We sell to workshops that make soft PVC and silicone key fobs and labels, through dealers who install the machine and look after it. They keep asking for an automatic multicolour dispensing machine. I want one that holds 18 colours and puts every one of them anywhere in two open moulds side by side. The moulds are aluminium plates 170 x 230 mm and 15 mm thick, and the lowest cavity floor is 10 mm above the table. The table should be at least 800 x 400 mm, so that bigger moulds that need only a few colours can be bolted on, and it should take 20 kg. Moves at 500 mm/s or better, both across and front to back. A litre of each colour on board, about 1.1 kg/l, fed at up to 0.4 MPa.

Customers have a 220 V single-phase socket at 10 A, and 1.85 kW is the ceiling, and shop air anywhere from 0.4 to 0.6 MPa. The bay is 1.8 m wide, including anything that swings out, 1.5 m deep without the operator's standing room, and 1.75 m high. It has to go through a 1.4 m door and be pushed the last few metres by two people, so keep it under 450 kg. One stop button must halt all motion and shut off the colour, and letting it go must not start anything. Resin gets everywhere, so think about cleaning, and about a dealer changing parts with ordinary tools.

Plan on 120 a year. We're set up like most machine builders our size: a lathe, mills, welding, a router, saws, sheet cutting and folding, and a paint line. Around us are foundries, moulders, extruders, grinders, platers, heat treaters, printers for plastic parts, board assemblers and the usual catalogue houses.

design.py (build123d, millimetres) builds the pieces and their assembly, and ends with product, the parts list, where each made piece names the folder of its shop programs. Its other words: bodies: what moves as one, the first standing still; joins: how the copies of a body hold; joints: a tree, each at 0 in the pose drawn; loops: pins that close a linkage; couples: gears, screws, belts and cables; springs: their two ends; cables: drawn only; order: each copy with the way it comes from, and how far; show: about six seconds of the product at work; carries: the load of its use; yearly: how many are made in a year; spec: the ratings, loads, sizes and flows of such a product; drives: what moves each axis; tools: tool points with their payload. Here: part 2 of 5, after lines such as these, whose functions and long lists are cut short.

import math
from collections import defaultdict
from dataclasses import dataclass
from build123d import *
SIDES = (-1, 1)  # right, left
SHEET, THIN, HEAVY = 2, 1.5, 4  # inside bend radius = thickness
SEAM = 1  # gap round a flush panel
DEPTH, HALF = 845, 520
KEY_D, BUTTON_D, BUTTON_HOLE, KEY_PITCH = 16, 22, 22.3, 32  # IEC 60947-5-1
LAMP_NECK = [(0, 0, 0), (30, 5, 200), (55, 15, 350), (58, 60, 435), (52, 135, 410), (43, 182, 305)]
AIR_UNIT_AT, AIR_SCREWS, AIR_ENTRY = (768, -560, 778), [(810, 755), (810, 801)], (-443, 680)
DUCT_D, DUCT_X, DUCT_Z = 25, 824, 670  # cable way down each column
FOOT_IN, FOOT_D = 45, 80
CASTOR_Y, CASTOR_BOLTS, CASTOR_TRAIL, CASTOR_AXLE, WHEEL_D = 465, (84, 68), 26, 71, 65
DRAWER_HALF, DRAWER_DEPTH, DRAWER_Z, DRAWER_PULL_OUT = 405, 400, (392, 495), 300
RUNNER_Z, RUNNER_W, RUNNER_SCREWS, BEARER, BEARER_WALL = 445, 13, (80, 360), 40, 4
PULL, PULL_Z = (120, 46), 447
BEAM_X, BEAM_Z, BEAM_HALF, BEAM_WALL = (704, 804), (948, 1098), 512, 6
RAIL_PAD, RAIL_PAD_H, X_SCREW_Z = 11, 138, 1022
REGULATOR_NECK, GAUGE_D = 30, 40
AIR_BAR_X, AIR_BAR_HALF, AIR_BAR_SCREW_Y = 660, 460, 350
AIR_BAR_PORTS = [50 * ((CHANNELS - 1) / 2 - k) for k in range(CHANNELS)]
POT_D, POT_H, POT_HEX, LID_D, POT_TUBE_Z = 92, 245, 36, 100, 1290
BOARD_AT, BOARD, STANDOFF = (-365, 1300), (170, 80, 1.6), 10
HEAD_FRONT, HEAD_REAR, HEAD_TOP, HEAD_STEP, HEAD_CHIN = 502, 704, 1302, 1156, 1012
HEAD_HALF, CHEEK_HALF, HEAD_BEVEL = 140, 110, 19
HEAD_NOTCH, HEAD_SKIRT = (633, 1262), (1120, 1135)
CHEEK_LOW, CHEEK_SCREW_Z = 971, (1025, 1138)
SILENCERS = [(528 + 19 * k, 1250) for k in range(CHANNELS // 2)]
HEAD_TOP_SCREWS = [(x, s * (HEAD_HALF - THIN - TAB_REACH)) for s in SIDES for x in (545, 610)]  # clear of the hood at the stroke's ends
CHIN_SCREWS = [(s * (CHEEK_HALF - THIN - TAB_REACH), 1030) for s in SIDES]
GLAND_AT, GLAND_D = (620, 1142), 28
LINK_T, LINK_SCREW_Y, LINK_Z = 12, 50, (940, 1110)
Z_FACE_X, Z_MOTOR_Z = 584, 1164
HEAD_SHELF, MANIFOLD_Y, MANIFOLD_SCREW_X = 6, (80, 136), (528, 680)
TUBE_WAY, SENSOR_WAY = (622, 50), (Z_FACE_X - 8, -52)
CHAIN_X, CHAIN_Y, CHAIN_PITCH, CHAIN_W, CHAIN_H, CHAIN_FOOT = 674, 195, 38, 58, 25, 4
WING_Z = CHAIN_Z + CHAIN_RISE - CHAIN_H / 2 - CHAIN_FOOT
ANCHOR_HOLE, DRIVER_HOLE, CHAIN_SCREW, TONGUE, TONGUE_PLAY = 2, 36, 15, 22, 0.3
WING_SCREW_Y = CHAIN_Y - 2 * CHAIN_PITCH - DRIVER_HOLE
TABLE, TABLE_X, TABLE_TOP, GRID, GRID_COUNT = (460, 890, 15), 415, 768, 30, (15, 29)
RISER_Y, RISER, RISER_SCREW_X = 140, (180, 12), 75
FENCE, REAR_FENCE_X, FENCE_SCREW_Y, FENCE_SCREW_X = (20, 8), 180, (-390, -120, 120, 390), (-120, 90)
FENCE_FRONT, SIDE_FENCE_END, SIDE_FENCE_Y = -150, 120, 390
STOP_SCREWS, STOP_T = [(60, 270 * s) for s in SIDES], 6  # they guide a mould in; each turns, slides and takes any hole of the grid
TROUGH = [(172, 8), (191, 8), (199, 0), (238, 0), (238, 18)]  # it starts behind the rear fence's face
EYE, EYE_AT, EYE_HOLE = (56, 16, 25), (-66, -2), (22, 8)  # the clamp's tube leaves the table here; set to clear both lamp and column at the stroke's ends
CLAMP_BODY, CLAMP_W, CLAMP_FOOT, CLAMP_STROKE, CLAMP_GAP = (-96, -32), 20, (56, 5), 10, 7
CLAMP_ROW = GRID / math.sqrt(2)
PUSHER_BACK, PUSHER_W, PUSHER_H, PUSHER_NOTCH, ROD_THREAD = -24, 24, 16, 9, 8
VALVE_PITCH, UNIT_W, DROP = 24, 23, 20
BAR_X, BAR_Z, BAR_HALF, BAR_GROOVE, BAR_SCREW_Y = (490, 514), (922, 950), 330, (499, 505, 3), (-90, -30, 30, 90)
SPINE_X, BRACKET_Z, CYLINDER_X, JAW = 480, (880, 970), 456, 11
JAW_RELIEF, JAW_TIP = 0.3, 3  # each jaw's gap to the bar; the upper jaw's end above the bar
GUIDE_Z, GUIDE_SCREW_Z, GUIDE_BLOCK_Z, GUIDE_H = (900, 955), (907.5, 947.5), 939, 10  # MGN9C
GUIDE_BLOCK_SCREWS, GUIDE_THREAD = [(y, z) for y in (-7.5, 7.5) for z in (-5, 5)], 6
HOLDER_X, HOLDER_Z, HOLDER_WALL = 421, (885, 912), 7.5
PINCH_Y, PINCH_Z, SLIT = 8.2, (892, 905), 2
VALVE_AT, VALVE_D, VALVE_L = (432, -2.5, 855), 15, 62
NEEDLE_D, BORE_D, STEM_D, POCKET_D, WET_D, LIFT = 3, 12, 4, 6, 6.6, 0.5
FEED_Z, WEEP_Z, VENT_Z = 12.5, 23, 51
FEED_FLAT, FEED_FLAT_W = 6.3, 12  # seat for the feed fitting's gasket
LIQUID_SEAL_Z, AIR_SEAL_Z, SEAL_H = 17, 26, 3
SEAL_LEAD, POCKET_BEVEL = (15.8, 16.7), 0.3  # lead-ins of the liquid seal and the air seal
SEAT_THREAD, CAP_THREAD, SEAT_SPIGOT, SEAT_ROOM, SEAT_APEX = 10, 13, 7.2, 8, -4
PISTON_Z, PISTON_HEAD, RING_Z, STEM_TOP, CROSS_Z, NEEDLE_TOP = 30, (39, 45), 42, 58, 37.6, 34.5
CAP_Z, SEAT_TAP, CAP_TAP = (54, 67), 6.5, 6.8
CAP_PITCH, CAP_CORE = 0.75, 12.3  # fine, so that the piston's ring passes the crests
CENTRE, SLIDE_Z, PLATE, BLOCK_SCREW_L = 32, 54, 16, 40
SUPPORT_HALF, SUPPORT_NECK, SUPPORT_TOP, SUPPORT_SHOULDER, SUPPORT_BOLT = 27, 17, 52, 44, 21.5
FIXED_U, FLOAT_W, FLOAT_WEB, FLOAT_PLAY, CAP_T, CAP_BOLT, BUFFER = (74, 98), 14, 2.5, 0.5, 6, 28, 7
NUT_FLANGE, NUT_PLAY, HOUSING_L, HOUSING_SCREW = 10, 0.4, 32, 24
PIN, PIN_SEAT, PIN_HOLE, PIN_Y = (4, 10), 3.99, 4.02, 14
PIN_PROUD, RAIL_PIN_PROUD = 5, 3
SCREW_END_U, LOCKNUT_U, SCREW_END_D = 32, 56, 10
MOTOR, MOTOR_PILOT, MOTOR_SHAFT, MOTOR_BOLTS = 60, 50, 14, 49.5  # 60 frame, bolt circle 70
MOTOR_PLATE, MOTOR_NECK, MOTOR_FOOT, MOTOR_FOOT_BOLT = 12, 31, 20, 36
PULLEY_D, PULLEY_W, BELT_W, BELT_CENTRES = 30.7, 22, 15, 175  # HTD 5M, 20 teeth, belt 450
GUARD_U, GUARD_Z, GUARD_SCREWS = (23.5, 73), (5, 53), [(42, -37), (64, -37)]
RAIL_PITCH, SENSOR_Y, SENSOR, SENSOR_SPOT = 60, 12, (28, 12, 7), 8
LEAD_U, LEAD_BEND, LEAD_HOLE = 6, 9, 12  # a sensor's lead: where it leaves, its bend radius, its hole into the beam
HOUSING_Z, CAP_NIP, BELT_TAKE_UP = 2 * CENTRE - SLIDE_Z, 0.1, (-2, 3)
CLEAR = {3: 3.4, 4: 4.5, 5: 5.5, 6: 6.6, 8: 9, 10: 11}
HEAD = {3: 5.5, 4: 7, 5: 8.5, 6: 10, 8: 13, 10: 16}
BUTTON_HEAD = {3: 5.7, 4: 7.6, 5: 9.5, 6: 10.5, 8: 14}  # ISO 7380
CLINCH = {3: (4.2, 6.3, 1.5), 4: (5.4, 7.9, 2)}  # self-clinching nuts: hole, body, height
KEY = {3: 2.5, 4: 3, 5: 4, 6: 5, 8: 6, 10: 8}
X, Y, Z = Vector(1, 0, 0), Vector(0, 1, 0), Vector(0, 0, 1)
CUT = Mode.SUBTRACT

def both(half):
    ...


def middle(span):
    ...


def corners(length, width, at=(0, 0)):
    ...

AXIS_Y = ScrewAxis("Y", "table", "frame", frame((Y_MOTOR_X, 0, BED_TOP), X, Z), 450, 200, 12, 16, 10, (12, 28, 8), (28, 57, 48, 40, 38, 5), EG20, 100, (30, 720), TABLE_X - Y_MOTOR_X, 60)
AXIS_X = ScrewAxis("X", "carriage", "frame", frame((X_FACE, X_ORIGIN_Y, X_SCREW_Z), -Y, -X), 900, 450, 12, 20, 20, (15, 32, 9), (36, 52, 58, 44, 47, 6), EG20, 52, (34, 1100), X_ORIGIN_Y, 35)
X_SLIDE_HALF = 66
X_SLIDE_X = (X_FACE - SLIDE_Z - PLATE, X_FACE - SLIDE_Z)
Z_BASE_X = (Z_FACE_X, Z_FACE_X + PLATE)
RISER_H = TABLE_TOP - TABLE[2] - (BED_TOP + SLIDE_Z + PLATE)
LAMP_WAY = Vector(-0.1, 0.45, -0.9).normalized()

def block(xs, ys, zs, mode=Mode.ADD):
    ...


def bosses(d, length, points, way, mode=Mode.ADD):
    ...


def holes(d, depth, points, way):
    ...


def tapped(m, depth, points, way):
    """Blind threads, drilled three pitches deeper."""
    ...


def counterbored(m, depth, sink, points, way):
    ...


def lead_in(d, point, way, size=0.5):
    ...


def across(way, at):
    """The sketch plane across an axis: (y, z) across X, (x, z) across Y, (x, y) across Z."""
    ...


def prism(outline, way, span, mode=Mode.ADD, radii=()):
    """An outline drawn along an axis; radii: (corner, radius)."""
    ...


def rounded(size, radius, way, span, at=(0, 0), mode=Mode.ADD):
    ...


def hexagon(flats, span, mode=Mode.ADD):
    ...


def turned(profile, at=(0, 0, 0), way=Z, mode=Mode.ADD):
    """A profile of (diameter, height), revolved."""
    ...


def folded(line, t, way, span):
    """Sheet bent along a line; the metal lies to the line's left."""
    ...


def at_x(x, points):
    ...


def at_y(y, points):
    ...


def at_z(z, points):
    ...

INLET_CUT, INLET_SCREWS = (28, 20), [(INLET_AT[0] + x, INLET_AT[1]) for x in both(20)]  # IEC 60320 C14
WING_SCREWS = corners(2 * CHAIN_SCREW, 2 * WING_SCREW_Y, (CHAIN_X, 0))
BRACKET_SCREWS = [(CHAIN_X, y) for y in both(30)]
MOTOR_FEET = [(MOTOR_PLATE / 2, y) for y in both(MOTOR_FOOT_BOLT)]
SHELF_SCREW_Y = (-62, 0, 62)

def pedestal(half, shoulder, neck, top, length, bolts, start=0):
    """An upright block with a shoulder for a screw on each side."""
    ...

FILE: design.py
def pin_holes(u):
    """Blind and reamed, in a pedestal's foot."""
    spots = [(u, y, 0) for y in both(PIN_Y)]
    holes(PIN_HOLE, PIN_PROUD + 1, spots, Z)
    holes(PIN[0] - 0.2, PIN_PROUD + 2, spots, Z)


def fixed_support(axis):
    with BuildPart() as support:
        length, (_, outside, width) = FIXED_U[1] - FIXED_U[0], axis.bearing
        pedestal(SUPPORT_HALF, SUPPORT_SHOULDER, SUPPORT_NECK, SUPPORT_TOP, length, [(u - FIXED_U[0], y) for u, y in axis.support_screws[:2]], CAP_NIP)
        holes(outside, 2 * width, [(0, 0, CENTRE)], X)  # H7; the rings stand proud, so that the cap clamps them
        holes(outside - 5, length, [(0, 0, CENTRE)], X)
        lead_in(outside, (CAP_NIP, 0, CENTRE), X)
        tapped(3, 8, at_x(0, corners(CAP_BOLT, CAP_BOLT, (0, CENTRE))), X)
        pin_holes(axis.support_screws[0][0] - FIXED_U[0])
    return support.part


def floating_support(axis):
    with BuildPart() as support:
        pedestal(SUPPORT_HALF, SUPPORT_SHOULDER, SUPPORT_NECK, SUPPORT_TOP, FLOAT_W, [(FLOAT_W / 2, y) for y in both(SUPPORT_BOLT)])
        holes(axis.bearing[1], FLOAT_W - FLOAT_WEB, [(FLOAT_W, 0, CENTRE)], -X)  # H7; the web behind it carries the buffer
        holes(axis.bearing[1] - 5, FLOAT_W, [(0, 0, CENTRE)], X)
        lead_in(axis.bearing[1], (FLOAT_W, 0, CENTRE), -X)
        pin_holes(FLOAT_W / 2)
    return support.part


def bearing_cap(axis):
    with BuildPart() as cap:
        rounded((38, 38), 4, Z, (0, CAP_T))
        holes(axis.bearing[1] - 5, CAP_T, [(0, 0, 0)], Z)
        holes(CLEAR[3], CAP_T, at_z(0, corners(CAP_BOLT, CAP_BOLT)), Z)
    return cap.part


def nut_housing(axis):
    """It floats on the nut; the flange is tightened with its top level with the spacers, so that the screw takes no side load."""
    with BuildPart() as housing:
        block((0, HOUSING_L), both(SUPPORT_HALF), (HOUSING_Z, SLIDE_Z))
        holes(axis.nut[0] + NUT_PLAY, HOUSING_L, [(0, 0, CENTRE)], X)
        lead_in(axis.nut[0] + NUT_PLAY, (0, 0, CENTRE), X)
        tapped(axis.nut[5], 12, [(0, y, CENTRE + z) for y, z in axis.flange_screws], X)
        tapped(6, 13, [(HOUSING_SCREW, y, SLIDE_Z) for y in both(SUPPORT_BOLT)], -Z)
        tapped(3, 6, [(HOUSING_SCREW, y, HOUSING_Z) for y in both(SUPPORT_BOLT)], Z)
    return housing.part


def make_sensor_flag():
    """Steel, 1.5 above the sensors; they would not see the aluminium housing."""
    with BuildPart() as flag:
        length = NUT_FLANGE + HOUSING_L
        rounded((length, 2 * SUPPORT_HALF), 2, Z, (0, THIN), (length / 2, 0))
        holes(CLEAR[3], THIN, [(NUT_FLANGE + HOUSING_SCREW, y, 0) for y in both(SUPPORT_BOLT)], Z)
    return flag.part


def make_fixed_support_16():
    return fixed_support(AXIS_Y)


def make_fixed_support_20():
    return fixed_support(AXIS_X)


def make_floating_support_16():
    return floating_support(AXIS_Y)


def make_floating_support_20():
    return floating_support(AXIS_X)


def make_bearing_cap_16():
    return bearing_cap(AXIS_Y)


def make_bearing_cap_20():
    return bearing_cap(AXIS_X)


def make_nut_housing_16():
    return nut_housing(AXIS_Y)


def make_nut_housing_20():
    return nut_housing(AXIS_X)


def make_motor_plate():
    with BuildPart() as plate:
        pedestal(42, MOTOR_FOOT, MOTOR_NECK, 2 * CENTRE, MOTOR_PLATE, MOTOR_FEET)
        holes(MOTOR_PILOT, MOTOR_PLATE, [(0, 0, CENTRE)], X)
        lead_in(MOTOR_PILOT, (0, 0, CENTRE), X)
        holes(4, MOTOR_PLATE, at_x(0, corners(MOTOR_BOLTS, MOTOR_BOLTS, (0, CENTRE))), X)
        pin_holes(MOTOR_PLATE / 2)
    return plate.part


def make_belt_motor_plate():
    """Its slots let the motor slide to tension the belt."""
    with BuildPart() as plate:
        slack, tight = BELT_TAKE_UP
        pedestal(42, MOTOR_FOOT, MOTOR_NECK, 2 * CENTRE + tight, MOTOR_PLATE, MOTOR_FEET)
        with BuildSketch(Plane.YZ):
            with Locations((0, CENTRE + middle(BELT_TAKE_UP))):
                SlotCenterToCenter(tight - slack, MOTOR_PILOT + 0.2, rotation=90)
                with GridLocations(MOTOR_BOLTS, MOTOR_BOLTS, 2, 2):
                    SlotCenterToCenter(tight - slack, CLEAR[4], rotation=90)
        extrude(amount=MOTOR_PLATE, mode=CUT)
    return plate.part


def guard_hood(start):
    with BuildPart() as guard:
        (low, top), half = GUARD_Z, SUPPORT_HALF + THIN
        folded([(half, low), (half, top), (-half, top), (-half, THIN), (GUARD_SCREWS[0][1] - 4.5, THIN)], THIN, X, (start, GUARD_U[1]))
        holes(CLEAR[3], THIN, at_z(0, GUARD_SCREWS), Z)
    return guard.part


def make_drive_guard():
    return guard_hood(GUARD_U[0])


def make_pulley_guard():
    return guard_hood(SCREW_END_U)


def make_carriage_link():
    """Joins the X slide to the Z base, above and below the beam's cover."""
    with BuildPart() as link:
        block((0, X_SLIDE_X[1] - Z_BASE_X[1]), both(X_SLIDE_HALF), both(LINK_T / 2))
        counterbored(6, LINK_T, 6.5, [(middle(X_SLIDE_X) - Z_BASE_X[1], y, LINK_T / 2) for y in both(AXIS_X.block_u)], -Z)
        tapped(6, 14, [(0, y, 0) for y in both(LINK_SCREW_Y)], X)
    return link.part


# ---------------------------------------------------------------- head

MANIFOLD_SCREWS = [(x, y) for x in MANIFOLD_SCREW_X for y in both(MANIFOLD_Y[0] - 7)]


def make_head_shelf():
    with BuildPart() as shelf:
        block((HEAD_FRONT + 10, HEAD_REAR - 1), both(MANIFOLD_Y[1]), (0, HEAD_SHELF))
        rounded((2 * (Z_FACE_X - 1 - HEAD_FRONT), MOTOR + 16), 4, Z, (0, HEAD_SHELF), (HEAD_FRONT, 0), CUT)
        holes(CLEAR[5], HEAD_SHELF, [(middle(Z_BASE_X), y, 0) for y in SHELF_SCREW_Y], Z)
        holes(32, HEAD_SHELF, [(TUBE_WAY[0], y, 0) for y in both(TUBE_WAY[1])], Z)
        holes(14, HEAD_SHELF, at_z(0, [SENSOR_WAY]), Z)
        holes(4, HEAD_SHELF, at_z(0, MANIFOLD_SCREWS + BRACKET_SCREWS), Z)
    return shelf.part


def make_chain_bracket():
    with BuildPart() as bracket:
        foot, wing, half = Z_MOTOR_Z + HEAD_SHELF, WING_Z - HEAVY, 66
        left = [(half, foot), (half, wing), (WING_SCREW_Y + 22, wing)]
        folded([(-y, z) for y, z in left[::-1]] + left, HEAVY, X, (CHAIN_X - 26, CHAIN_X + 26))
        holes(CLEAR[4], HEAVY, at_z(foot, BRACKET_SCREWS), Z)
        holes(4, HEAVY, at_z(WING_Z, WING_SCREWS), -Z)
        rounded((34, 66), 4, Y, both(half), (CHAIN_X, foot + 48), CUT)
    return bracket.part


HEAD_BROW = [(HEAD_FRONT + HEAD_BEVEL, HEAD_TOP), (HEAD_FRONT, HEAD_TOP - HEAD_BEVEL)]


def make_head_front():
    with BuildPart() as front:
        folded([(HEAD_REAR, HEAD_TOP), *HEAD_BROW, (HEAD_FRONT, HEAD_CHIN)], THIN, Y, both(HEAD_HALF - THIN - SEAM / 2))
        for s in SIDES:
            block((HEAD_FRONT, HEAD_FRONT + THIN), (s * (CHEEK_HALF - THIN - SEAM / 2), s * HEAD_HALF), (HEAD_CHIN, HEAD_STEP + THIN + SEAM / 2), CUT)
        holes(6.6, THIN, at_z(HEAD_TOP, HEAD_TOP_SCREWS), -Z)
        holes(6.6, THIN, at_x(HEAD_FRONT, CHIN_SCREWS), X)
    return front.part


def make_head_side():
    with BuildPart() as side:
        (notch_x, notch_z), (low, high), x = HEAD_NOTCH, HEAD_SKIRT, Z_BASE_X[1]
        skirt = [(HEAD_FRONT, HEAD_STEP), (x, HEAD_STEP), (x, low), (x + 40, low), (x + 40, high), (HEAD_REAR, high)]
        notch = [(HEAD_REAR, notch_z), (notch_x, notch_z), (notch_x, HEAD_TOP)]
        prism([*skirt, *notch, *HEAD_BROW], Y, both(THIN / 2), radii=[(p, 2 * THIN) for p in HEAD_BROW])
        holes(14, THIN, at_y(-THIN / 2, SILENCERS), Y)
        holes(GLAND_D + 0.5, THIN, at_y(-THIN / 2, [GLAND_AT]), Y)
    return side.part


def make_left_cheek():
    with BuildPart() as cheek:
        folded([(CHEEK_HALF, CHEEK_LOW), (CHEEK_HALF, HEAD_STEP), (HEAD_HALF - THIN, HEAD_STEP)], THIN, X, (HEAD_FRONT, Z_BASE_X[1]))
        prism([(HEAD_FRONT, CHEEK_LOW), (Z_BASE_X[1], CHEEK_LOW), (HEAD_FRONT, HEAD_CHIN)], Y, (0, HEAD_HALF), CUT)
        holes(CLEAR[4], THIN, [(middle(Z_BASE_X), CHEEK_HALF, z) for z in CHEEK_SCREW_Z], -Y)
    return cheek.part


def make_right_cheek():
    left = make_left_cheek()
    with BuildPart() as cheek:
        mirror(left, Plane.XZ)
    return cheek.part


# ---------------------------------------------------------------- table; z = 0 is its top

RISER_SCREWS = corners(2 * RISER_SCREW_X, 2 * RISER_Y)
EYE_SCREWS, EYE_THREAD = [(x, -6) for x in both(15)], 11


def make_table():
    with BuildPart() as table:
        with BuildSketch(mode=Mode.PRIVATE) as outline:
            RectangleRounded(*TABLE[:2], 3)
        grid = [Wire.make_circle(6 / 2, Plane(spot)) for spot in GridLocations(GRID, GRID, *GRID_COUNT)]
        extrude(Face(outline.wire(), grid), TABLE[2], dir=-Z)
        counterbored(6, TABLE[2], 7, at_z(0, RISER_SCREWS), -Z)
        for s in SIDES:
            tapped(5, EYE_THREAD, [(EYE_AT[0] + x, s * TABLE[1] / 2, EYE_AT[1] + z) for x, z in EYE_SCREWS], Y * -s)
    return table.part


def make_table_riser():
    with BuildPart() as riser:
        block(both(RISER[0] / 2), both(RISER[1] / 2), (0, RISER_H))
        holes(CLEAR[6], RISER_H, [(x, 0, 0) for x in both(RISER_SCREW_X)], Z)
    return riser.part


def make_rear_fence():
    with BuildPart() as fence:
        block(both(FENCE[0] / 2), both(TABLE[1] / 2 - 5), (0, FENCE[1]))
        holes(CLEAR[6], FENCE[1], [(0, y, 0) for y in FENCE_SCREW_Y], Z)
    return fence.part


def long_fence(end):
    with BuildPart() as fence:
        block((FENCE_FRONT, end), both(FENCE[0] / 2), (0, FENCE[1]))
        counterbored(6, FENCE[1], 5, [(x, 0, FENCE[1]) for x in FENCE_SCREW_X], -Z)
    return fence.part


def make_middle_fence():
    return long_fence(REAR_FENCE_X - FENCE[0] / 2 - 4)


def make_side_fence():
    return long_fence(SIDE_FENCE_END)


def make_mould_stop():
    with BuildPart() as stop:
        with BuildSketch():
            RectangleRounded(56, 20, 2)
            SlotOverall(34, 7, mode=CUT)
        extrude(amount=STOP_T)
    return stop.part


def make_purge_trough():
    with BuildPart() as trough:
        folded(TROUGH, THIN, Y, both(TABLE[1] / 2 - 5))
        holes(CLEAR[6], THIN, [(REAR_FENCE_X, y, FENCE[1]) for y in FENCE_SCREW_Y], Z)
    return trough.part


def make_trough_end():
    with BuildPart() as end:
        block((TROUGH[1][0], TROUGH[-1][0]), both(THIN / 2), (0, TROUGH[-1][1]))
    return end.part


def make_pusher_block():
    """Its notch takes the mould's rounded corner and drives the mould against both fences."""
    with BuildPart() as pusher:
        apex, face = (-CLAMP_GAP, 0), PUSHER_NOTCH - CLAMP_GAP
        left = [(face, PUSHER_NOTCH), (face, PUSHER_W / 2), (PUSHER_BACK, PUSHER_W / 2)]
        prism([apex, *left, *[(x, -y) for x, y in left[::-1]]], Z, both(PUSHER_H / 2), radii=[(apex, 2.1)])
        tapped(5, ROD_THREAD + 2, [(PUSHER_BACK, 0, 0)], X)
    return pusher.part


def make_tube_eye():
    with BuildPart() as eye:
        Box(*EYE)
        holes(CLEAR[5], EYE[1], at_y(-EYE[1] / 2, EYE_SCREWS), Y)
        holes(4.5, EYE[1], at_y(-EYE[1] / 2, [EYE_HOLE]), Y)
    return eye.part


# ---------------------------------------------------------------- valve bar and slides

def bar_section():
    """Grooved above for the brackets' lips and below for their screws; about its middle."""
    half, high = (BAR_X[1] - BAR_X[0]) / 2, (BAR_Z[1] - BAR_Z[0]) / 2
    groove, deep, bevel = (BAR_GROOVE[1] - BAR_GROOVE[0]) / 2, BAR_GROOVE[2], 1.4
    quarter = [(half, high - bevel), (half - bevel, high), (groove + bevel, high), (groove, high - bevel), (groove, high - deep)]
    upper = quarter + [(-x, z) for x, z in quarter[::-1]]
    return upper + [(-x, -z) for x, z in upper]


def make_valve_bar():
    with BuildPart() as bar:
        prism(bar_section(), Y, both(BAR_HALF))
        width = BAR_X[1] - BAR_X[0]
        counterbored(5, width, 6, [(-width / 2, y, 0) for y in BAR_SCREW_Y], X)
    return bar.part


def make_valve_bracket():
    """Only its lip seats, on the groove's floor, straight over the set screw, so that it clamps square."""
    with BuildPart() as bracket:
        (low, top), front, (under, over) = BRACKET_Z, BAR_X[0], BAR_Z
        lip, jaw, nose = BAR_GROOVE[0] + 0.1, BAR_GROOVE[1] + 3, CYLINDER_X - 10
        lower_jaw = [(front, under - JAW), (jaw, under - JAW), (jaw, under - JAW_RELIEF), (front, under - JAW_RELIEF)]
        upper_jaw = [(front, over + JAW_RELIEF), (lip, over + JAW_RELIEF), (lip, over - BAR_GROOVE[2]), (lip + 5.4, over - BAR_GROOVE[2]), (lip + 5.4, over + JAW_TIP), (front, top)]
        arm = [(nose, top), (nose, top - 8), (SPINE_X, top - 8)]
        roots = [(lower_jaw[0], 5), (lower_jaw[3], 2.1), (upper_jaw[0], 2.1), (upper_jaw[1], 2.1), (arm[2], 5)]
        prism([(SPINE_X, low), (front, low), *lower_jaw, *upper_jaw, *arm], Y, both(10), radii=roots)
        holes(8, 8, [(CYLINDER_X, 0, top)], -Z)
        holes(4, JAW, [(middle(BAR_X), 0, under - JAW)], Z)
        tapped(3, GUIDE_THREAD, [(SPINE_X, 0, z) for z in GUIDE_SCREW_Z], X)
    return bracket.part


def make_valve_holder():
    with BuildPart() as holder:
        (low, high), back, (x, y, _) = HOLDER_Z, SPINE_X - GUIDE_H, VALVE_AT
        wall = back - HOLDER_WALL
        prism([(HOLDER_X, low), (back, low), (back, GUIDE_BLOCK_Z + 12), (wall, GUIDE_BLOCK_Z + 12), (wall, high), (HOLDER_X, high)], Y, both(UNIT_W / 2), radii=[((wall, high), 2.6)])
        holes(VALVE_D, high - low, [(x, y, low)], Z)
        block((x - SLIT / 2, x + SLIT / 2), (y, UNIT_W), HOLDER_Z, CUT)
        tapped(3, 21, [(HOLDER_X, PINCH_Y, z) for z in PINCH_Z], X)
        holes(CLEAR[3], x - HOLDER_X, [(HOLDER_X, PINCH_Y, z) for z in PINCH_Z], X)
        holes(4, high - low, [(CYLINDER_X, 0, low)], Z)
        holes(CLEAR[4], high - low - 10, [(CYLINDER_X, 0, low)], Z)
        holes(CLEAR[3], HOLDER_WALL, [(wall, a, GUIDE_BLOCK_Z + b) for a, b in GUIDE_BLOCK_SCREWS], X)
    return holder.part


# ---------------------------------------------------------------- needle valve

BODY_OUTSIDE = [(VALVE_D - 1, 0), (VALVE_D - 0.04, 0.5), (VALVE_D - 0.04, VALVE_L - 0.5), (VALVE_D - 1, VALVE_L)]
BORE_FLOOR = AIR_SEAL_Z + SEAL_H + POCKET_BEVEL


def make_valve_body():
    """The wet chamber is wider than the liquid seal, so that the seal passes the feed port untouched."""
    with BuildPart() as body:
        air = [(CAP_THREAD, VALVE_L), (CAP_THREAD, VALVE_L - CAP_TAP), (CAP_CORE, VALVE_L - CAP_TAP), (CAP_CORE, CAP_Z[0] - 0.5), (BORE_D, CAP_Z[0] - 0.8),
               (BORE_D, BORE_FLOOR), (POCKET_D + 1, BORE_FLOOR), (POCKET_D, AIR_SEAL_Z + SEAL_H), (POCKET_D, AIR_SEAL_Z), (NEEDLE_D + 0.3, AIR_SEAL_Z)]
        liquid = [(NEEDLE_D + 0.3, LIQUID_SEAL_Z + SEAL_H), (POCKET_D, LIQUID_SEAL_Z + SEAL_H), (POCKET_D, SEAL_LEAD[1]), (WET_D, SEAL_LEAD[0]), (WET_D, SEAT_ROOM),
                  (SEAT_THREAD - 1, SEAT_ROOM), (SEAT_THREAD - 1, SEAT_TAP), (SEAT_THREAD, SEAT_TAP), (SEAT_THREAD, 0)]
        turned([*BODY_OUTSIDE, *air, *liquid])
        block((FEED_FLAT, VALVE_D), both(VALVE_D), (FEED_Z - FEED_FLAT_W / 2, FEED_Z + FEED_FLAT_W / 2), CUT)
        holes(5, VALVE_D, [(0, 0, FEED_Z)], X)
        holes(1.5, VALVE_D, [(0, 0, WEEP_Z), (0, 0, VENT_Z)], Y)
    return body.part


SEAT_NOSE = [(4, -16), (4.48, -8), (8, -8), (13, -5), (13, 0)]  # ISO 80369-7 Luer taper, 6%
SEAT_PLUG = [(8.6, 0), (8.6, 1.5), (SEAT_THREAD, 1.5), (SEAT_THREAD, 4.9), (8.8, 5.5), (8.8, SEAT_SPIGOT)]
NEEDLE_PLAY = 0.08
ORIFICE_D, CONE_D, SEAT_D, NEEDLE_GUIDE_H, GUIDE_D, GUIDE_FLAT = 1.5, 4, 5.4, 5, POCKET_D + 0.05, 2.3


def make_valve_seat():
    with BuildPart() as seat:
        floor = SEAT_SPIGOT - NEEDLE_GUIDE_H
        inside = [(POCKET_D, SEAT_SPIGOT), (POCKET_D, floor), (SEAT_D, floor), (SEAT_D, SEAT_APEX + CONE_D / 2),
                  *((d, SEAT_APEX + d / 2) for d in (CONE_D, ORIFICE_D)), (ORIFICE_D, SEAT_NOSE[0][1])]
        turned([*SEAT_NOSE, *SEAT_PLUG, *inside])
    return seat.part


def make_needle_guide():
    """Three lands centre it and stand on the seat's ledge; the liquid passes the three flats."""
    with BuildPart() as guide:
        with BuildSketch():
            Circle(GUIDE_D / 2)
            RegularPolygon(GUIDE_FLAT, 3, major_radius=False, mode=Mode.INTERSECT)
            Circle((NEEDLE_D + NEEDLE_PLAY) / 2, mode=CUT)
        extrude(amount=NEEDLE_GUIDE_H)
    return guide.part


NEEDLE = [(0, SEAT_APEX + 0.5), (1, SEAT_APEX + 0.5), (NEEDLE_D, SEAT_APEX + NEEDLE_D / 2), (NEEDLE_D, NEEDLE_TOP - 0.3), (NEEDLE_D - 0.6, NEEDLE_TOP), (0, NEEDLE_TOP)]


def make_needle():
    with BuildPart() as needle:
        turned(NEEDLE)
    return needle.part


PISTON_D, PISTON_BOSS, RING_GROOVE, SOCKET_D, AIRWAY_D = BORE_D - 0.1, 6.5, (9.4, 2), NEEDLE_D - 0.02, 2


def make_valve_piston():
    """Air comes down the hollow stem and leaves by the cross hole under the head."""
    with BuildPart() as piston:
        (low, high), (root, width) = PISTON_HEAD, RING_GROOVE
        groove = [(PISTON_D, RING_Z - width / 2), (root, RING_Z - width / 2), (root, RING_Z + width / 2), (PISTON_D, RING_Z + width / 2)]
        turned([(0, PISTON_Z), (PISTON_BOSS, PISTON_Z), (PISTON_BOSS, low), (PISTON_D, low), *groove, (PISTON_D, high), (STEM_D, high), (STEM_D, STEM_TOP - 0.3), (STEM_D - 0.6, STEM_TOP), (0, STEM_TOP)])
        holes(SOCKET_D, NEEDLE_TOP + 0.6 - PISTON_Z, [(0, 0, PISTON_Z)], Z)
        holes(AIRWAY_D, STEM_TOP - CROSS_Z + 0.8, [(0, 0, STEM_TOP)], -Z)
        holes(1.5, PISTON_D, [(0, 0, CROSS_Z)], X)
    return piston.part


CAP_OUTSIDE = [(CAP_THREAD - 1.2, CAP_Z[0]), (CAP_THREAD - 1.2, VALVE_L - 5.6), (CAP_THREAD, VALVE_L - 5), (CAP_THREAD, VALVE_L - 1.5), (CAP_THREAD - 1.4, VALVE_L - 1.5), (CAP_THREAD - 1.4, VALVE_L),
               (VALVE_D - 0.5, VALVE_L), (VALVE_D - 0.5, CAP_Z[1] - 1), (VALVE_D - 2.5, CAP_Z[1])]
STEM_BORE, STEM_GROOVE_D, STEM_GROOVE_Z, PORT_DEPTH = STEM_D + 0.2, 5.7, (55, 56.4), 4.8


def make_valve_cap():
    """The stem's O-ring lies in a closed groove, whose lower wall takes the air's thrust."""
    with BuildPart() as cap:
        turned([(0, CAP_Z[0]), *CAP_OUTSIDE, (0, CAP_Z[1])])
        for d, depth in ((STEM_BORE, STEM_TOP + LIFT - CAP_Z[0]), (AIRWAY_D, CAP_Z[1] - CAP_Z[0])):
            holes(d, depth, [(0, 0, CAP_Z[0])], Z)
        holes(STEM_GROOVE_D, STEM_GROOVE_Z[1] - STEM_GROOVE_Z[0], [(0, 0, STEM_GROOVE_Z[0])], Z)
        tapped(5, PORT_DEPTH, [(0, 0, CAP_Z[1])], -Z)
    return cap.part


# With up to 14 N of seal drag, the spring shuts with 20 N against 17 N; air at 0.4 MPa opens with 37 N against 36 N, at the usual 0.5 MPa with 47 N.
SPRING_D, SPRING_WIRE, SPRING_FREE, SPRING_FITTED = 11, 1, 16, CAP_Z[0] - PISTON_HEAD[1]


def make_valve_spring():
    return ring(SPRING_D - 2 * SPRING_WIRE, SPRING_D, SPRING_FITTED)


# ---------------------------------------------------------------- bought: standard parts

def ring(bore, outside, width):
    with BuildPart() as part:
        turned([(bore, 0), (outside, 0), (outside, width), (bore, width)])
    return part.part


def shank(m, length):
    return [(0, -length), (0.76 * m, -length), (m, 0.12 * m - length), (m, 0)]


def make_cap_screw(m, length):
    with BuildPart() as screw:
        turned([*shank(m, length), (HEAD[m], 0), (HEAD[m], 0.9 * m), (0.9 * HEAD[m], m), (0, m)])
        hexagon(KEY[m], (0.45 * m, m), CUT)
    return screw.part


def make_button_screw(m, length):
    with BuildPart() as screw:
        turned([*shank(m, length), (BUTTON_HEAD[m], 0), (BUTTON_HEAD[m], 0.08 * m), (0.9 * BUTTON_HEAD[m], 0.22 * m), (0.8 * m, 0.55 * m), (0, 0.55 * m)])
        hexagon(0.6 * m, (0.2 * m, m), CUT)
    return screw.part


def make_set_screw(m, length):
    with BuildPart() as screw:
        turned([*shank(m, length), (0, 0)])
        hexagon(m / 2, (-m / 2, 0), CUT)
    return screw.part


def make_nut(m, flats, height):
    with BuildPart() as nut:
        hexagon(flats, (0, height))
        holes(m, height, [(0, 0, 0)], Z)
    return nut.part


def make_clinch_nut(m):
    with BuildPart() as nut:
        hole, body, height = CLINCH[m]
        turned([(m, -0.9), (hole, -0.9), (hole, 0), (body, 0), (body, height), (m, height)])
    return nut.part


def make_dowel(d, length):
    with BuildPart() as dowel:
        turned([(0, 0), (0.8 * d, 0), (d, 0.1 * d), (d, length - 0.1 * d), (0.8 * d, length), (0, length)])
    return dowel.part


def make_o_ring(bore, cord):
    with BuildPart() as seal:
        Torus((bore + cord) / 2, cord / 2)
    return seal.part


def make_lip_seal(bore, outside, width):
    """A U-cup, open upward; its outer lip presses on the pocket, and the pressure holds it on the pocket's floor."""
    with BuildPart() as seal:
        turned([(bore + 0.2, 0), (outside - 0.3, 0), (outside - 0.2, 0.6), (outside + 0.09, 1), (outside + 0.09, width), (outside - 0.9, width), (outside - 0.9, 1), (bore + 0.9, 1), (bore + 0.9, width), (bore, width), (bore, width - 1)])
    return seal.part


def make_grommet(hole, bore, wall=SHEET):
    with BuildPart() as grommet:
        turned([(bore, 1.5), (hole + 3, 1.5), (hole + 4, 0), (hole, 0), (hole, -wall), (hole + 1, -wall), (hole - 0.6, -wall - 2), (bore, -wall - 2)])
    return grommet.part


def make_duct_bush():
    with BuildPart() as bush:
        turned([(DUCT_D - 2, 1.5), (DUCT_D + 5, 1.5), (DUCT_D + 5, 0), (DUCT_D + 0.3, 0), (DUCT_D + 0.3, -7), (DUCT_D - 0.6, -8), (DUCT_D - 2, -8)])
    return bush.part


def make_lead_bush():
    deep = RAIL_PAD + BEAM_WALL
    with BuildPart() as bush:
        turned([(LEAD_HOLE - 2, -1), (LEAD_HOLE + 1, 1), (LEAD_HOLE + 3, 1), (LEAD_HOLE + 3, 0), (LEAD_HOLE + 0.3, 0), (LEAD_HOLE + 0.3, -deep), (LEAD_HOLE - 0.6, -deep - 1), (LEAD_HOLE - 2, -deep - 1)])
    return bush.part


def make_standoff():
    with BuildPart() as post:
        hexagon(5.5, (0, STANDOFF))
        bosses(3, 5, [(0, 0, 0)], -Z)
        holes(3, 6, [(0, 0, STANDOFF)], -Z)
    return post.part


# ---------------------------------------------------------------- bought: guides, screws and motors

def rail_section(width, height, play=0):
    half, waist = width / 2 + play, 0.4 * width + play
    right = [(half, 0), (half, 0.35 * height), (waist, 0.5 * height), (waist, 0.62 * height), (half, 0.77 * height), (half, height + play)]
    return right + [(-y, z) for y, z in right[::-1]]


def make_rail(axis):
    with BuildPart() as rail:
        guide = axis.guide
        prism(rail_section(guide.size, guide.height), X, axis.rail_u)
        counterbored(guide.screw, guide.height, guide.height - guide.seat, [(u, 0, guide.height) for u in axis.rail_holes], -Z)
    return rail.part


def make_rail_block(guide):
    with BuildPart() as runner:
        length, width, height = guide.block
        block(both(length / 2 - 11), both(width / 2), (4.5, height))
        block(both(length / 2), both(width / 2 - 1), (4.5, height - 1))  # end caps with wipers
        prism(rail_section(guide.size, guide.height, 0.05), X, both(length), CUT)
        holes(guide.screw, guide.screw + 1, at_z(height, corners(*guide.holes)), -Z)
    return runner.part


CIRCLIP_GROOVE = {12: 11.5, 15: 14.3}  # DIN 471

def make_ball_screw(axis):
    with BuildPart() as screw:
        journal, _, width = axis.bearing
        first, last = FIXED_U[0] + 2 * width, axis.far_bearing_u
        groove = [(journal, last + width), (CIRCLIP_GROOVE[journal], last + width), (CIRCLIP_GROOVE[journal], last + width + 1.1), (journal, last + width + 1.1)]
        turned([(0, SCREW_END_U), (SCREW_END_D, SCREW_END_U), (SCREW_END_D, LOCKNUT_U), (journal, LOCKNUT_U), (journal, first), (axis.d, first),
                (axis.d, last), (journal, last), *groove, (journal, last + width + 2.5), (0, last + width + 2.5)])
        block((SCREW_END_D / 2 - 1, SCREW_END_D), both(SCREW_END_D), (SCREW_END_U, LOCKNUT_U - 4), CUT)
    return screw.part


def make_ball_nut(axis):
    with BuildPart() as nut:
        body, length, flange, flats, circle, m = axis.nut
        turned([(axis.d + 0.1, 0), (flange, 0), (flange, NUT_FLANGE), (body - 0.04, NUT_FLANGE), (body - 0.04, length), (axis.d + 0.1, length)])
        block(both(flats / 2), both(flange), (0, length), Mode.INTERSECT)
        holes(CLEAR[m], NUT_FLANGE, at_z(0, axis.flange_screws + [(0, y) for y in both(circle / 2)]), Z)
    return nut.part


def ball_track(d, z, half):
    return [(d, z - half), (d - 1.6, z - half), (d - 1.6, z + half), (d, z + half)]


def make_inner_ring(axis, rows):
    bore, _, width = axis.bearing
    with BuildPart() as inner:
        turned([(bore, 0), (bore + 5.2, 0), *ball_track(bore + 5.2, rows * width / 2, 1.5), (bore + 5.2, rows * width), (bore, rows * width)])
    return inner.part


def make_outer_ring(axis, rows):
    bore, outside, width = axis.bearing
    with BuildPart() as outer:
        high, race = rows * width, outside - 5
        turned([(bore + 5.3, 0.3), (race, 0.3), (race, 0), (outside, 0), (outside, high), (race, high), (race, high - 0.3), (bore + 5.3, high - 0.3),
                *ball_track(bore + 5.3, high / 2, 1.48)[::-1]])
    return outer.part


def make_locknut(axis):
    with BuildPart() as nut:
        bore, length = axis.bearing[0], FIXED_U[0] - LOCKNUT_U
        rounded((bore + 7, bore + 7), 3, Z, (0, 8))
        bosses(bore + 4.5, length, [(0, 0, 0)], Z)
        holes(bore, length, [(0, 0, 0)], Z)
    return nut.part


def make_circlip(axis):
    with BuildPart() as clip:
        bore = axis.bearing[0]
        turned([(CIRCLIP_GROOVE[bore], 0), (bore + 4, 0), (bore + 4, 1), (CIRCLIP_GROOVE[bore], 1)])
        block((0, bore), both(1), (0, 1), CUT)
    return clip.part


MOTOR_L, BRAKE_MOTOR_L = 108, 135


def make_servo_stator(length):
    with BuildPart() as motor:
        rounded((MOTOR, MOTOR), 4, Z, (-length, 0))
        with Locations(*at_z(-8, corners(MOTOR, MOTOR))):
            Box(20, 20, length, align=(Align.CENTER, Align.CENTER, Align.MAX), mode=CUT)
        bosses(MOTOR_PILOT - 0.04, 3, [(0, 0, 0)], Z)
        for z in (-45, 18 - length):  # sockets for power and encoder
            block((MOTOR / 2, MOTOR / 2 + 10), both(9), (z - 8, z + 8))
        holes(CLEAR[4], 8, at_z(0, corners(MOTOR_BOLTS, MOTOR_BOLTS)), -Z)
        turned([(0, 3), (MOTOR_SHAFT + 0.1, 3), (MOTOR_SHAFT + 0.1, -15.9), (31, -15.9), (31, -66.1), (10.1, -66.1), (10.1, -96), (0, -96)], mode=CUT)
    return motor.part


def make_servo_rotor():
    with BuildPart() as rotor:
        turned([(0, 30), (MOTOR_SHAFT - 1, 30), (MOTOR_SHAFT, 29.5), (MOTOR_SHAFT, -16), (30, -16), (30, -66), (10, -66), (10, -95), (0, -95)])
        block((MOTOR_SHAFT / 2 - 1, MOTOR_SHAFT), both(MOTOR_SHAFT), (10, 30), CUT)
    return rotor.part


COUPLING_U, COUPLING_D = (14, 54), 32
COUPLING_SCREWS = [(21, MOTOR_SHAFT), (46, SCREW_END_D)]


def make_coupling():
    with BuildPart() as coupling:
        (a, b), mid = COUPLING_U, middle(COUPLING_U)
        turned([(MOTOR_SHAFT, a), (COUPLING_D, a), (COUPLING_D, mid - 3), (COUPLING_D - 4, mid - 3), (COUPLING_D - 4, mid + 3), (COUPLING_D, mid + 3), (COUPLING_D, b),
                (SCREW_END_D, b), (SCREW_END_D, SCREW_END_U - 1), (MOTOR_SHAFT, SCREW_END_U - 1)])
        holes(4, COUPLING_D, [(0, 0, u) for u, _ in COUPLING_SCREWS], X)
    return coupling.part


def make_pulley(bore, flanged):
    with BuildPart() as pulley:
        bosses(PULLEY_D, PULLEY_W, [(0, 0, 0)], Z)
        if flanged:
            bosses(36, 3, [(0, 0, 0), (0, 0, PULLEY_W - 3)], Z)
        holes(bore, PULLEY_W, [(0, 0, 0)], Z)
        holes(4, PULLEY_D, [(0, 0, PULLEY_W / 2)], X)
    return pulley.part


def make_belt():
    with BuildPart() as belt:
        with BuildSketch():
            SlotCenterToCenter(BELT_CENTRES, PULLEY_D + 4)
            SlotCenterToCenter(BELT_CENTRES, PULLEY_D, mode=CUT)
        extrude(amount=BELT_W / 2, both=True)
    return belt.part


def make_sensor():
    with BuildPart() as sensor:
        rounded(SENSOR[:2], 1, Z, (0, SENSOR[2]))
        counterbored(3, SENSOR[2], 2, [(0, 0, SENSOR[2])], -Z)
    return sensor.part


def make_chain_link(eye=True, pin=True):
    """Outer cheeks with eyes at x = 0, inner cheeks with pins one pitch on; an end link has a foot in place of one pair."""
    with BuildPart() as link:
        half, high, mid = CHAIN_W / 2, both(CHAIN_H / 2), CHAIN_PITCH / 2
        for s in SIDES:
            block((mid - 3, mid + 3), (s * (half - 6.3), s * half), high)
            if eye:
                block((0, mid), (s * (half - 3), s * half), high)
                bosses(CHAIN_H, 3, [(0, s * half, 0)], Y * -s)
            if pin:
                block((mid, CHAIN_PITCH), (s * (half - 6.3), s * (half - 3.3)), high)
                bosses(CHAIN_H, 3, [(CHAIN_PITCH, s * (half - 3.3), 0)], Y * -s)
                bosses(8, 4, [(CHAIN_PITCH, s * half, 0)], Y * -s)
        holes(8.3, CHAIN_W, [(0, -half, 0)], Y)
        block((mid - 3, mid + 3), both(half), (high[0], high[0] + 2))
        block((2, CHAIN_PITCH - 2 if pin else mid + 11), both(half - 6.7), (high[0], high[0] + 2))  # lid, outside the bend
        block((mid - 3, mid + 3), both(half), (high[1] - 2, high[1]))
        block((mid - 11, mid + 11), both(half - 6.7), (high[1] - 2, high[1]))
        if not (eye and pin):
            s, hole, xs = (-1, ANCHOR_HOLE, (-6, mid + 3)) if pin else (1, DRIVER_HOLE, (mid - 3, DRIVER_HOLE + 8))
            block(xs, both(half), (s * (high[1] - 2), s * (high[1] + CHAIN_FOOT)))
            holes(CLEAR[4], CHAIN_H, [(hole, y, 0) for y in both(CHAIN_SCREW)], Z * s)
        if not pin:  # two tongues hold the upper run level
            for s in SIDES:
                block((-TONGUE, mid + 3), both(half), (s * (high[1] + TONGUE_PLAY), s * (high[1] + 2)))
                block((mid - 3, mid + 3), both(half), (s * high[1], s * (high[1] + 2)))
    return link.part


# ---------------------------------------------------------------- bought: pneumatics

def make_guide_rail():
    with BuildPart() as rail:
        prism(rail_section(9, 6.5), X, GUIDE_Z)
        counterbored(3, 6.5, 3.5, [(z, 0, 6.5) for z in (*GUIDE_SCREW_Z, middle(GUIDE_SCREW_Z))], -Z)
    return rail.part


def make_guide_block():
    with BuildPart() as runner:
        block(both(14.5), both(10), (2, GUIDE_H))
        prism(rail_section(9, 6.5, 0.05), X, both(15), CUT)
        holes(3, 3, [(z, y, GUIDE_H) for y, z in GUIDE_BLOCK_SCREWS], -Z)
    return runner.part


CYLINDER_L, ROD_OUT, FITTING_L = 58, BRACKET_Z[1] - HOLDER_Z[1], 14


def make_cylinder_barrel():
    with BuildPart() as barrel:
        turned([(4.1, -8), (8, -8), (8, 0), (13, 0), (13, 8), (11.5, 8), (11.5, 50), (13, 50), (13, CYLINDER_L), (5, CYLINDER_L), (5, 52), (10, 52), (10, 4), (4.1, 4)])
    return barrel.part


def make_cylinder_rod():
    with BuildPart() as rod:
        turned([(0, -ROD_OUT - 8), (4, -ROD_OUT - 8), (4, 46), (9.9, 46), (9.9, 52), (0, 52)])
        hexagon(7, (-ROD_OUT, 3 - ROD_OUT))
    return rod.part


def make_fitting(thread, flats, tube, stud=3.5):
    with BuildPart() as fitting:
        hexagon(flats, (0, 7))
        turned([(0, -stud), (thread, -stud), (thread, 1), (flats - 0.5, 1), (flats - 0.5, 11), (tube + 2, 11), (tube + 2, 12.5), (flats - 1, 12.5), (flats - 1, FITTING_L), (0, FITTING_L)])
        holes(thread / 2, stud + FITTING_L, [(0, 0, -stud)], Z)
        holes(tube, 8, [(0, 0, FITTING_L)], -Z)
    return fitting.part


TIP_Z = -26


def make_tip():
    with BuildPart() as tip:
        turned([(4.42, -9), (7, -9), (7, -10), (6, -10), (5, -17), (2.5, -21), (1.1, -21), (1.1, TIP_Z), (0.7, TIP_Z), (0.7, -19), (3.97, -16.5)])
    return tip.part


MANIFOLD_Z = (Z_MOTOR_Z + HEAD_SHELF, SILENCERS[0][1] + 9)
MANIFOLD_X = middle((SILENCERS[0][0], SILENCERS[-1][0]))


def make_manifold():
    with BuildPart() as manifold:
        (inner, outer), (low, high) = MANIFOLD_Y, MANIFOLD_Z
        block(both(88), (outer - 20, outer), MANIFOLD_Z)
        block(both(88), (inner - 13, outer), (low, low + 4))
        block((-40, 40), (inner - 13, inner), (low, low + 4), CUT)
        for x, _ in SILENCERS:
            block((x - MANIFOLD_X - 9, x - MANIFOLD_X + 9), (inner, outer - 20), (low + 8, high - 2))
        holes(10, 8, [(x - MANIFOLD_X, outer, z) for x, z in SILENCERS], -Y)
        holes(CLEAR[4], 4, [(x, inner - 7, low) for x in both(MANIFOLD_SCREW_X[1] - MANIFOLD_X)], Z)
    return manifold.part


def make_silencer():
    with BuildPart() as silencer:
        turned([(0, -6), (10, -6), (10, 0), (13, 0), (13, 9), (11, 9), (7, 17), (0, 17)])
    return silencer.part


def make_gland():
    with BuildPart() as gland:
        turned([(23, -9), (GLAND_D, -9), (GLAND_D, 0), (34, 0), (34, 18), (30, 24), (23, 24)])
    return gland.part


def make_clamp_body():
    """Block cylinder; its slotted foot takes any two holes of the table's grid."""
    with BuildPart() as body:
        rear, front = CLAMP_BODY
        block(CLAMP_BODY, both(CLAMP_W / 2), (0, CLAMP_W))
        with BuildSketch():
            with Locations((middle(CLAMP_BODY), 0)):
                RectangleRounded(front - rear, CLAMP_FOOT[0], 3)
                with GridLocations(0, 2 * CLAMP_ROW, 1, 2):
                    SlotCenterToCenter(2 * CLAMP_ROW, CLEAR[6], mode=CUT)
        extrude(amount=CLAMP_FOOT[1])
        turned([(0, rear), (5, rear), (5, rear + 6), (16, rear + 6), (16, rear + 16 + CLAMP_STROKE), (8.1, rear + 16 + CLAMP_STROKE), (8.1, front), (0, front)], (0, 0, CLAMP_W / 2), X, CUT)
    return body.part


def make_clamp_rod():
    with BuildPart() as rod:
        rear, tip = CLAMP_BODY[0], PUSHER_BACK + ROD_THREAD
        turned([(0, rear + 6), (15.9, rear + 6), (15.9, rear + 16), (8, rear + 16), (8, PUSHER_BACK), (5, PUSHER_BACK), (5, tip), (0, tip)], (0, 0, CLAMP_W / 2), X)
    return rod.part


def make_regulator():
    """Panel parts stand on z = 0, the panel's face."""
    with BuildPart() as regulator:
        rounded((40, 40), 6, Z, (-45, -SHEET))
        turned([(0, -SHEET), (REGULATOR_NECK, -SHEET), (REGULATOR_NECK, 9), (24, 9), (24, 13), (28, 13), (27, 39), (24, 41), (0, 41)])
        with Locations((0, 0, 31)), PolarLocations(14.5, 8):
            Box(3, 3, 24, mode=CUT)
    return regulator.part


def make_regulator_nut():
    with BuildPart() as nut:
        turned([(REGULATOR_NECK, 0), (40, 0), (40, 5), (37, 7), (REGULATOR_NECK, 7)])
    return nut.part


def dial_face(z):
    with BuildSketch(across(Z, z)) as ticks:
        with PolarLocations(14.5, 7, -45, 315):
            Rectangle(4, 1)
    extrude(ticks.sketch, -0.4, mode=CUT)
    prism([(-3, -5), (10, 10), (-5, -3)], Z, (z, z + 0.8))


def make_gauge():
    with BuildPart() as gauge:
        turned([(0, -36), (10, -36), (10, -24), (44, -24), (44, -SHEET), (GAUGE_D, -SHEET), (GAUGE_D, 3), (0, 3)])
        dial_face(3)
    return gauge.part


def make_gauge_bezel():
    with BuildPart() as bezel:
        turned([(GAUGE_D, 0), (47, 0), (46, 3.5), (42, 5), (37, 5), (37, 3.5), (GAUGE_D, 3.5)])
    return bezel.part


def make_air_bar():
    with BuildPart() as bar:
        block(both(14), both(AIR_BAR_HALF), (0, 22))
        bosses(11, 12, [(0, y, 22) for y in AIR_BAR_PORTS], Z)
        counterbored(4, 22, 6, [(0, y, 22) for y in both(AIR_BAR_SCREW_Y)], -Z)
        holes(10, 10, [(0, 0, 22)], -Z)
    return bar.part


def make_safety_valve():
    with BuildPart() as valve:
        turned([(0, -7), (10, -7), (10, 0), (13, 0), (13, 30), (5, 30), (5, 36), (0, 36)])
        hexagon(14, (0, 8))
        holes(4, 14, [(-7, 0, 14)], X)
    return valve.part


def make_pot():
    with BuildPart() as pot:
        turned([(0, -22), (18, -22), (POT_HEX - 2, -10), (POT_HEX - 2, 0), (POT_D - 12, 0), (POT_D - 4, 8), (POT_D, POT_H - 14), (POT_D, POT_H), (0, POT_H)])
        hexagon(POT_HEX, (-10, 0))
        turned([(0, POT_H), (POT_D - 16, POT_H), (POT_D - 16, POT_H - 16), (POT_D - 7, POT_H - 24), (POT_D - 11, 14), (10, -2), (10, -22), (0, -22)], mode=CUT)
    return pot.part


LID_H = 14


def make_pot_lid():
    with BuildPart() as lid:
        turned([(POT_D, -13), (LID_D, -13), (LID_D, LID_H - 2), (LID_D - 4, LID_H), (10, LID_H), (10, 0), (POT_D, 0)])
    return lid.part


BOWL_PITCH, BOWL_Z = 84, -35


def make_air_unit():
    """Filter-regulator and lubricator heads on their bracket; the air runs along x."""
    with BuildPart() as unit:
        wall = -HALF - AIR_UNIT_AT[1]
        turned([(46, BOWL_Z), (58, BOWL_Z), (58, -14), (50, -10), (50, 18), (34, 22), (34, 32), (30, 32), (30, 66), (26, 69), (0, 69), (0, BOWL_Z + 10), (46, BOWL_Z + 10)])
        turned([(46, BOWL_Z), (58, BOWL_Z), (58, -14), (50, -10), (50, 18), (28, 20), (28, 30), (16, 30), (14, 46), (0, 48), (0, BOWL_Z + 10), (46, BOWL_Z + 10)], (BOWL_PITCH, 0, 0))
        block((-30, BOWL_PITCH + 32), both(17), (-16, 16))
        bosses(22, 34, [(0, 0, 0)], -Y)
        block((10, 70), (0, wall), (4, 16))
        screws = [(x - AIR_UNIT_AT[0], z - AIR_UNIT_AT[2]) for x, z in AIR_SCREWS]
        rounded((30, screws[1][1] - screws[0][1] + 14), 6, Y, (wall - 3, wall), (screws[0][0], 0))
        holes(CLEAR[5], 3, at_y(wall, screws), -Y)
        for point, way in (((-30, 0, 0), X), ((BOWL_PITCH + 32, 0, 0), -X), ((0, -34, 0), Y)):
            holes(13, 9, [point], way)
    return unit.part


def make_air_bowl():
    with BuildPart() as bowl:
        turned([(40, 8), (46, 8), (46, 0), (55, 0), (53, -84), (44, -95), (15, -96), (15, -106), (0, -106), (0, -90), (40, -86)])
        for z in (-26, -62):
            rounded((7, 28), 3, Y, (-30, -24), (-6, z), CUT)
    return bowl.part


def make_bowl_latch():
    with BuildPart() as latch:
        prism([(-27.5, 0), (-31, 0), (-30, -28), (-27.2, -28)], X, both(4.5))
    return latch.part


def make_air_gauge():
    with BuildPart() as gauge:
        turned([(0, -8), (13, -8), (13, 0), (16, 0), (16, 6), (44, 8), (44, 30), (40, 30), (40, 28), (0, 28)])
        dial_face(28)
    return gauge.part


def make_slide_valve():
    with BuildPart() as valve:
        turned([(8, -8), (13, -8), (13, 0), (21, 0), (21, 10), (28, 10), (28, 18), (25, 22), (25, 38), (28, 42), (28, 50), (19, 50), (19, 66), (13, 66), (13, 57), (8, 57)])
    return valve.part


def make_elbow(thread, d, reach):
    """Push-in elbow: its thread points down, its mouth along x."""
    with BuildPart() as elbow:
        turned([(0, -8), (thread, -8), (thread, 0), (d + 2, 0), (d + 2, 5), (d, 5), (d, reach + d / 2 - 2), (d - 4, reach + d / 2), (0, reach + d / 2)])
        turned([(0, 0), (d - 1, 0), (d - 1, reach), (d - 5, reach), (d - 5, reach + 2), (d - 1, reach + 2), (d - 1, reach + 4), (0, reach + 4)], (0, 0, reach), X)
    return elbow.part


# ---------------------------------------------------------------- bought: cabinet fittings and electrics

def make_foot():
    with BuildPart() as foot:
        turned([(0, 8), (FOOT_D, 8), (FOOT_D, 16), (FOOT_D - 8, 21), (30, 34), (22, 36), (16, 42), (16, 140), (0, 140)])
        hexagon(24, (46, 58))
    return foot.part


def make_foot_pad():
    with BuildPart() as pad:
        turned([(0, 0), (FOOT_D - 6, 0), (FOOT_D - 2, 3), (FOOT_D - 2, 8), (0, 8)])
    return pad.part


def make_castor_plate():
    with BuildPart() as plate:
        rounded((104, 88), 8, Z, (-4, 0))
        bosses(56, 6, [(0, 0, -4)], -Z)
        holes(CLEAR[8], 4, at_z(0, corners(*CASTOR_BOLTS)), -Z)
    return plate.part


def make_castor_fork():
    with BuildPart() as fork:
        turned([(0, -10), (62, -10), (64, -14), (60, -24), (0, -24)])
        cheek = [(-22, -22), (24, -22), (CASTOR_TRAIL + 16, -CASTOR_AXLE - 12), (CASTOR_TRAIL - 10, -CASTOR_AXLE - 12)]
        for s in SIDES:
            prism(cheek, Y, (17 * s, 20 * s), radii=[(p, 9) for p in cheek[2:]])
            bosses(16, 5, [(CASTOR_TRAIL, 20 * s, -CASTOR_AXLE)], Y * s)
        pedal = [(CASTOR_TRAIL - 20, 30 - CASTOR_AXLE), (CASTOR_TRAIL + 20, 30 - CASTOR_AXLE), (CASTOR_TRAIL, -CASTOR_AXLE - 24)]
        prism(pedal, Y, (20, 22), radii=[(p, 5) for p in pedal])
        bosses(10, 40, [(CASTOR_TRAIL, -20, -CASTOR_AXLE)], Y)
    return fork.part


def make_castor_wheel():
    with BuildPart() as wheel:
        half = [(10, 16.5), (24, 16.5), (26, 13), (44, 13), (48, 15), (WHEEL_D - 7, 15), (WHEEL_D - 2, 12), (WHEEL_D, 5)]
        turned(half + [(d, -z) for d, z in half[::-1]])
    return wheel.part


def make_runner_channel():
    with BuildPart() as channel:
        block((5, DRAWER_DEPTH + 3), (0, 10), both(22.5))
        block((5, DRAWER_DEPTH), (1.5, 8.5), both(21), CUT)
        block((5, DRAWER_DEPTH), (8.5, 10), both(15), CUT)
        holes(CLEAR[4], 1.5, [(x, 0, 0) for x in RUNNER_SCREWS], Y)
    return channel.part


def make_runner_blade():
    with BuildPart() as blade:
        block((5, DRAWER_DEPTH), (4.5, 8.3), both(20.9))
        block((5, DRAWER_DEPTH), (4.5, RUNNER_W), both(12))
        block((5, DRAWER_DEPTH), (4.5, RUNNER_W - 1.5), both(9), CUT)
        holes(CLEAR[4], RUNNER_W, [(x, 0, 0) for x in RUNNER_SCREWS], Y)
    return blade.part


def make_drawer_pull():
    with BuildPart() as pull:
        width, height = PULL
        rounded(PULL, 4, X, (-3, 0))
        rounded((width - 10, height - 10), 2, X, (0, 18))
        rounded((width - 13, height - 13), 1, X, (-3, 16.5), mode=CUT)
        block((-3, -1), both(width / 2 - 5), (6, height / 2 - 5))
        for s in SIDES:
            edge = s * (height / 2 - 5)
            prism([(SHEET, edge), (SHEET, edge + 0.7 * s), (SHEET + 5, edge)], Y, both(15))
    return pull.part


def make_key():
    with BuildPart() as key:
        turned([(0, -22), (12, -22), (12, -12), (KEY_D, -12), (KEY_D, 0), (19, 0), (17, 2), (13, 2), (12, 3.5), (7, 4.5), (0, 4.8)])
    return key.part


def make_mushroom_button():
    with BuildPart() as button:
        turned([(0, -40), (20, -40), (20, -14), (BUTTON_D, -14), (BUTTON_D, 0), (29, 0), (29, 10), (20, 11), (20, 16), (32, 16), (32, 21), (26, 23.5), (14, 25), (0, 25.5)])
    return button.part


def make_lamp_neck():
    with BuildPart() as neck:
        with BuildLine() as path:
            Spline(*LAMP_NECK, tangents=[Z, LAMP_WAY])
        with BuildSketch():
            Circle(11)
        sweep(path=path.line)
        bosses(12, 12, [(0, 0, 0)], -Z)
    return neck.part


def make_lamp_head():
    with BuildPart() as head:
        turned([(0, 0), (28, 0), (30, 5), (56, 7), (60, 10), (60, 16), (50, 16), (50, 56), (62, 56), (62, 76), (54, 76), (52, 72), (0, 72)])
    return head.part


def make_lamp_fins():
    with BuildPart() as fins:
        with BuildSketch(Plane.XY.offset(16)):
            Circle(30)
            Circle(25, mode=CUT)
            with PolarLocations(30, 20, 9):
                Rectangle(5, 2.5, mode=CUT)
        extrude(amount=40)
    return fins.part


def make_lamp_switch():
    with BuildPart() as switch:
        turned([(0, 0), (11, 0), (11, 3), (8, 3), (8, 8), (0, 9)])
    return switch.part


PENDANT_L = 262


def make_pendant():
    """Hangs by its eye, at the origin; it faces +y."""
    with BuildPart() as pendant:
        right = [(28, 14), (62, -18), (62, -118), (44, -136), (44, -PENDANT_L + 22)]
        outline = right + [(-x, z) for x, z in right[::-1]]
        prism(outline, Y, (0, 30), radii=[(p, 10) for p in outline])
        for ys in ((0, 5), (25, 30)):
            block(both(62), ys, (-16, 14), CUT)
        rounded((34, 17), 6, Y, (0, 30), (0, -3.5), CUT)
        turned([(0, 0), (18, 0), (11, 24), (0, 24)], (0, 15, -PENDANT_L + 24), -Z)
    return pendant.part


def make_pendant_keypad():
    with BuildPart() as pad:
        right = [(54, -24), (54, -114), (37, -132), (37, -PENDANT_L + 30)]
        outline = right + [(-x, z) for x, z in right[::-1]]
        prism(outline, Y, (30, 31.5), radii=[(p, 6) for p in outline])
        rounded((90, 66), 3, Y, (30, 32), (0, -66), CUT)
        with Locations((0, 32, -180)), Locations(*[(16.5 * (i - 1.5), 0, 13.5 * (k - 3)) for i in range(4) for k in range(7)]):
            Box(12.5, 2, 10)
    return pad.part


def make_pendant_plug():
    with BuildPart() as plug:
        turned([(0, -8), (12, -8), (12, 0), (20, 0), (20, 8), (22, 8), (22, 22), (18, 22), (18, 42), (11, 54), (0, 54)])
    return plug.part


def make_mains_inlet():
    with BuildPart() as inlet:
        prism([(-25, -5), (-14, -13), (14, -13), (25, -5), (25, 5), (14, 13), (-14, 13), (-25, 5)], Y, (0, 3))
        rounded((INLET_CUT[0] - 0.6, INLET_CUT[1] - 0.6), 2, Y, (-22, 0))
        prism([(-12, -8), (12, -8), (12, 3), (7, 8), (-7, 8), (-12, 3)], Y, (-14, 3), CUT)
        for x, z in ((-7, -2), (0, 2), (7, -2)):
            block((x - 1, x + 1), (-14, -1), (z - 2, z + 2))
        holes(CLEAR[3], 3, [(x, 0, 0) for x in both(20)], Y)
    return inlet.part
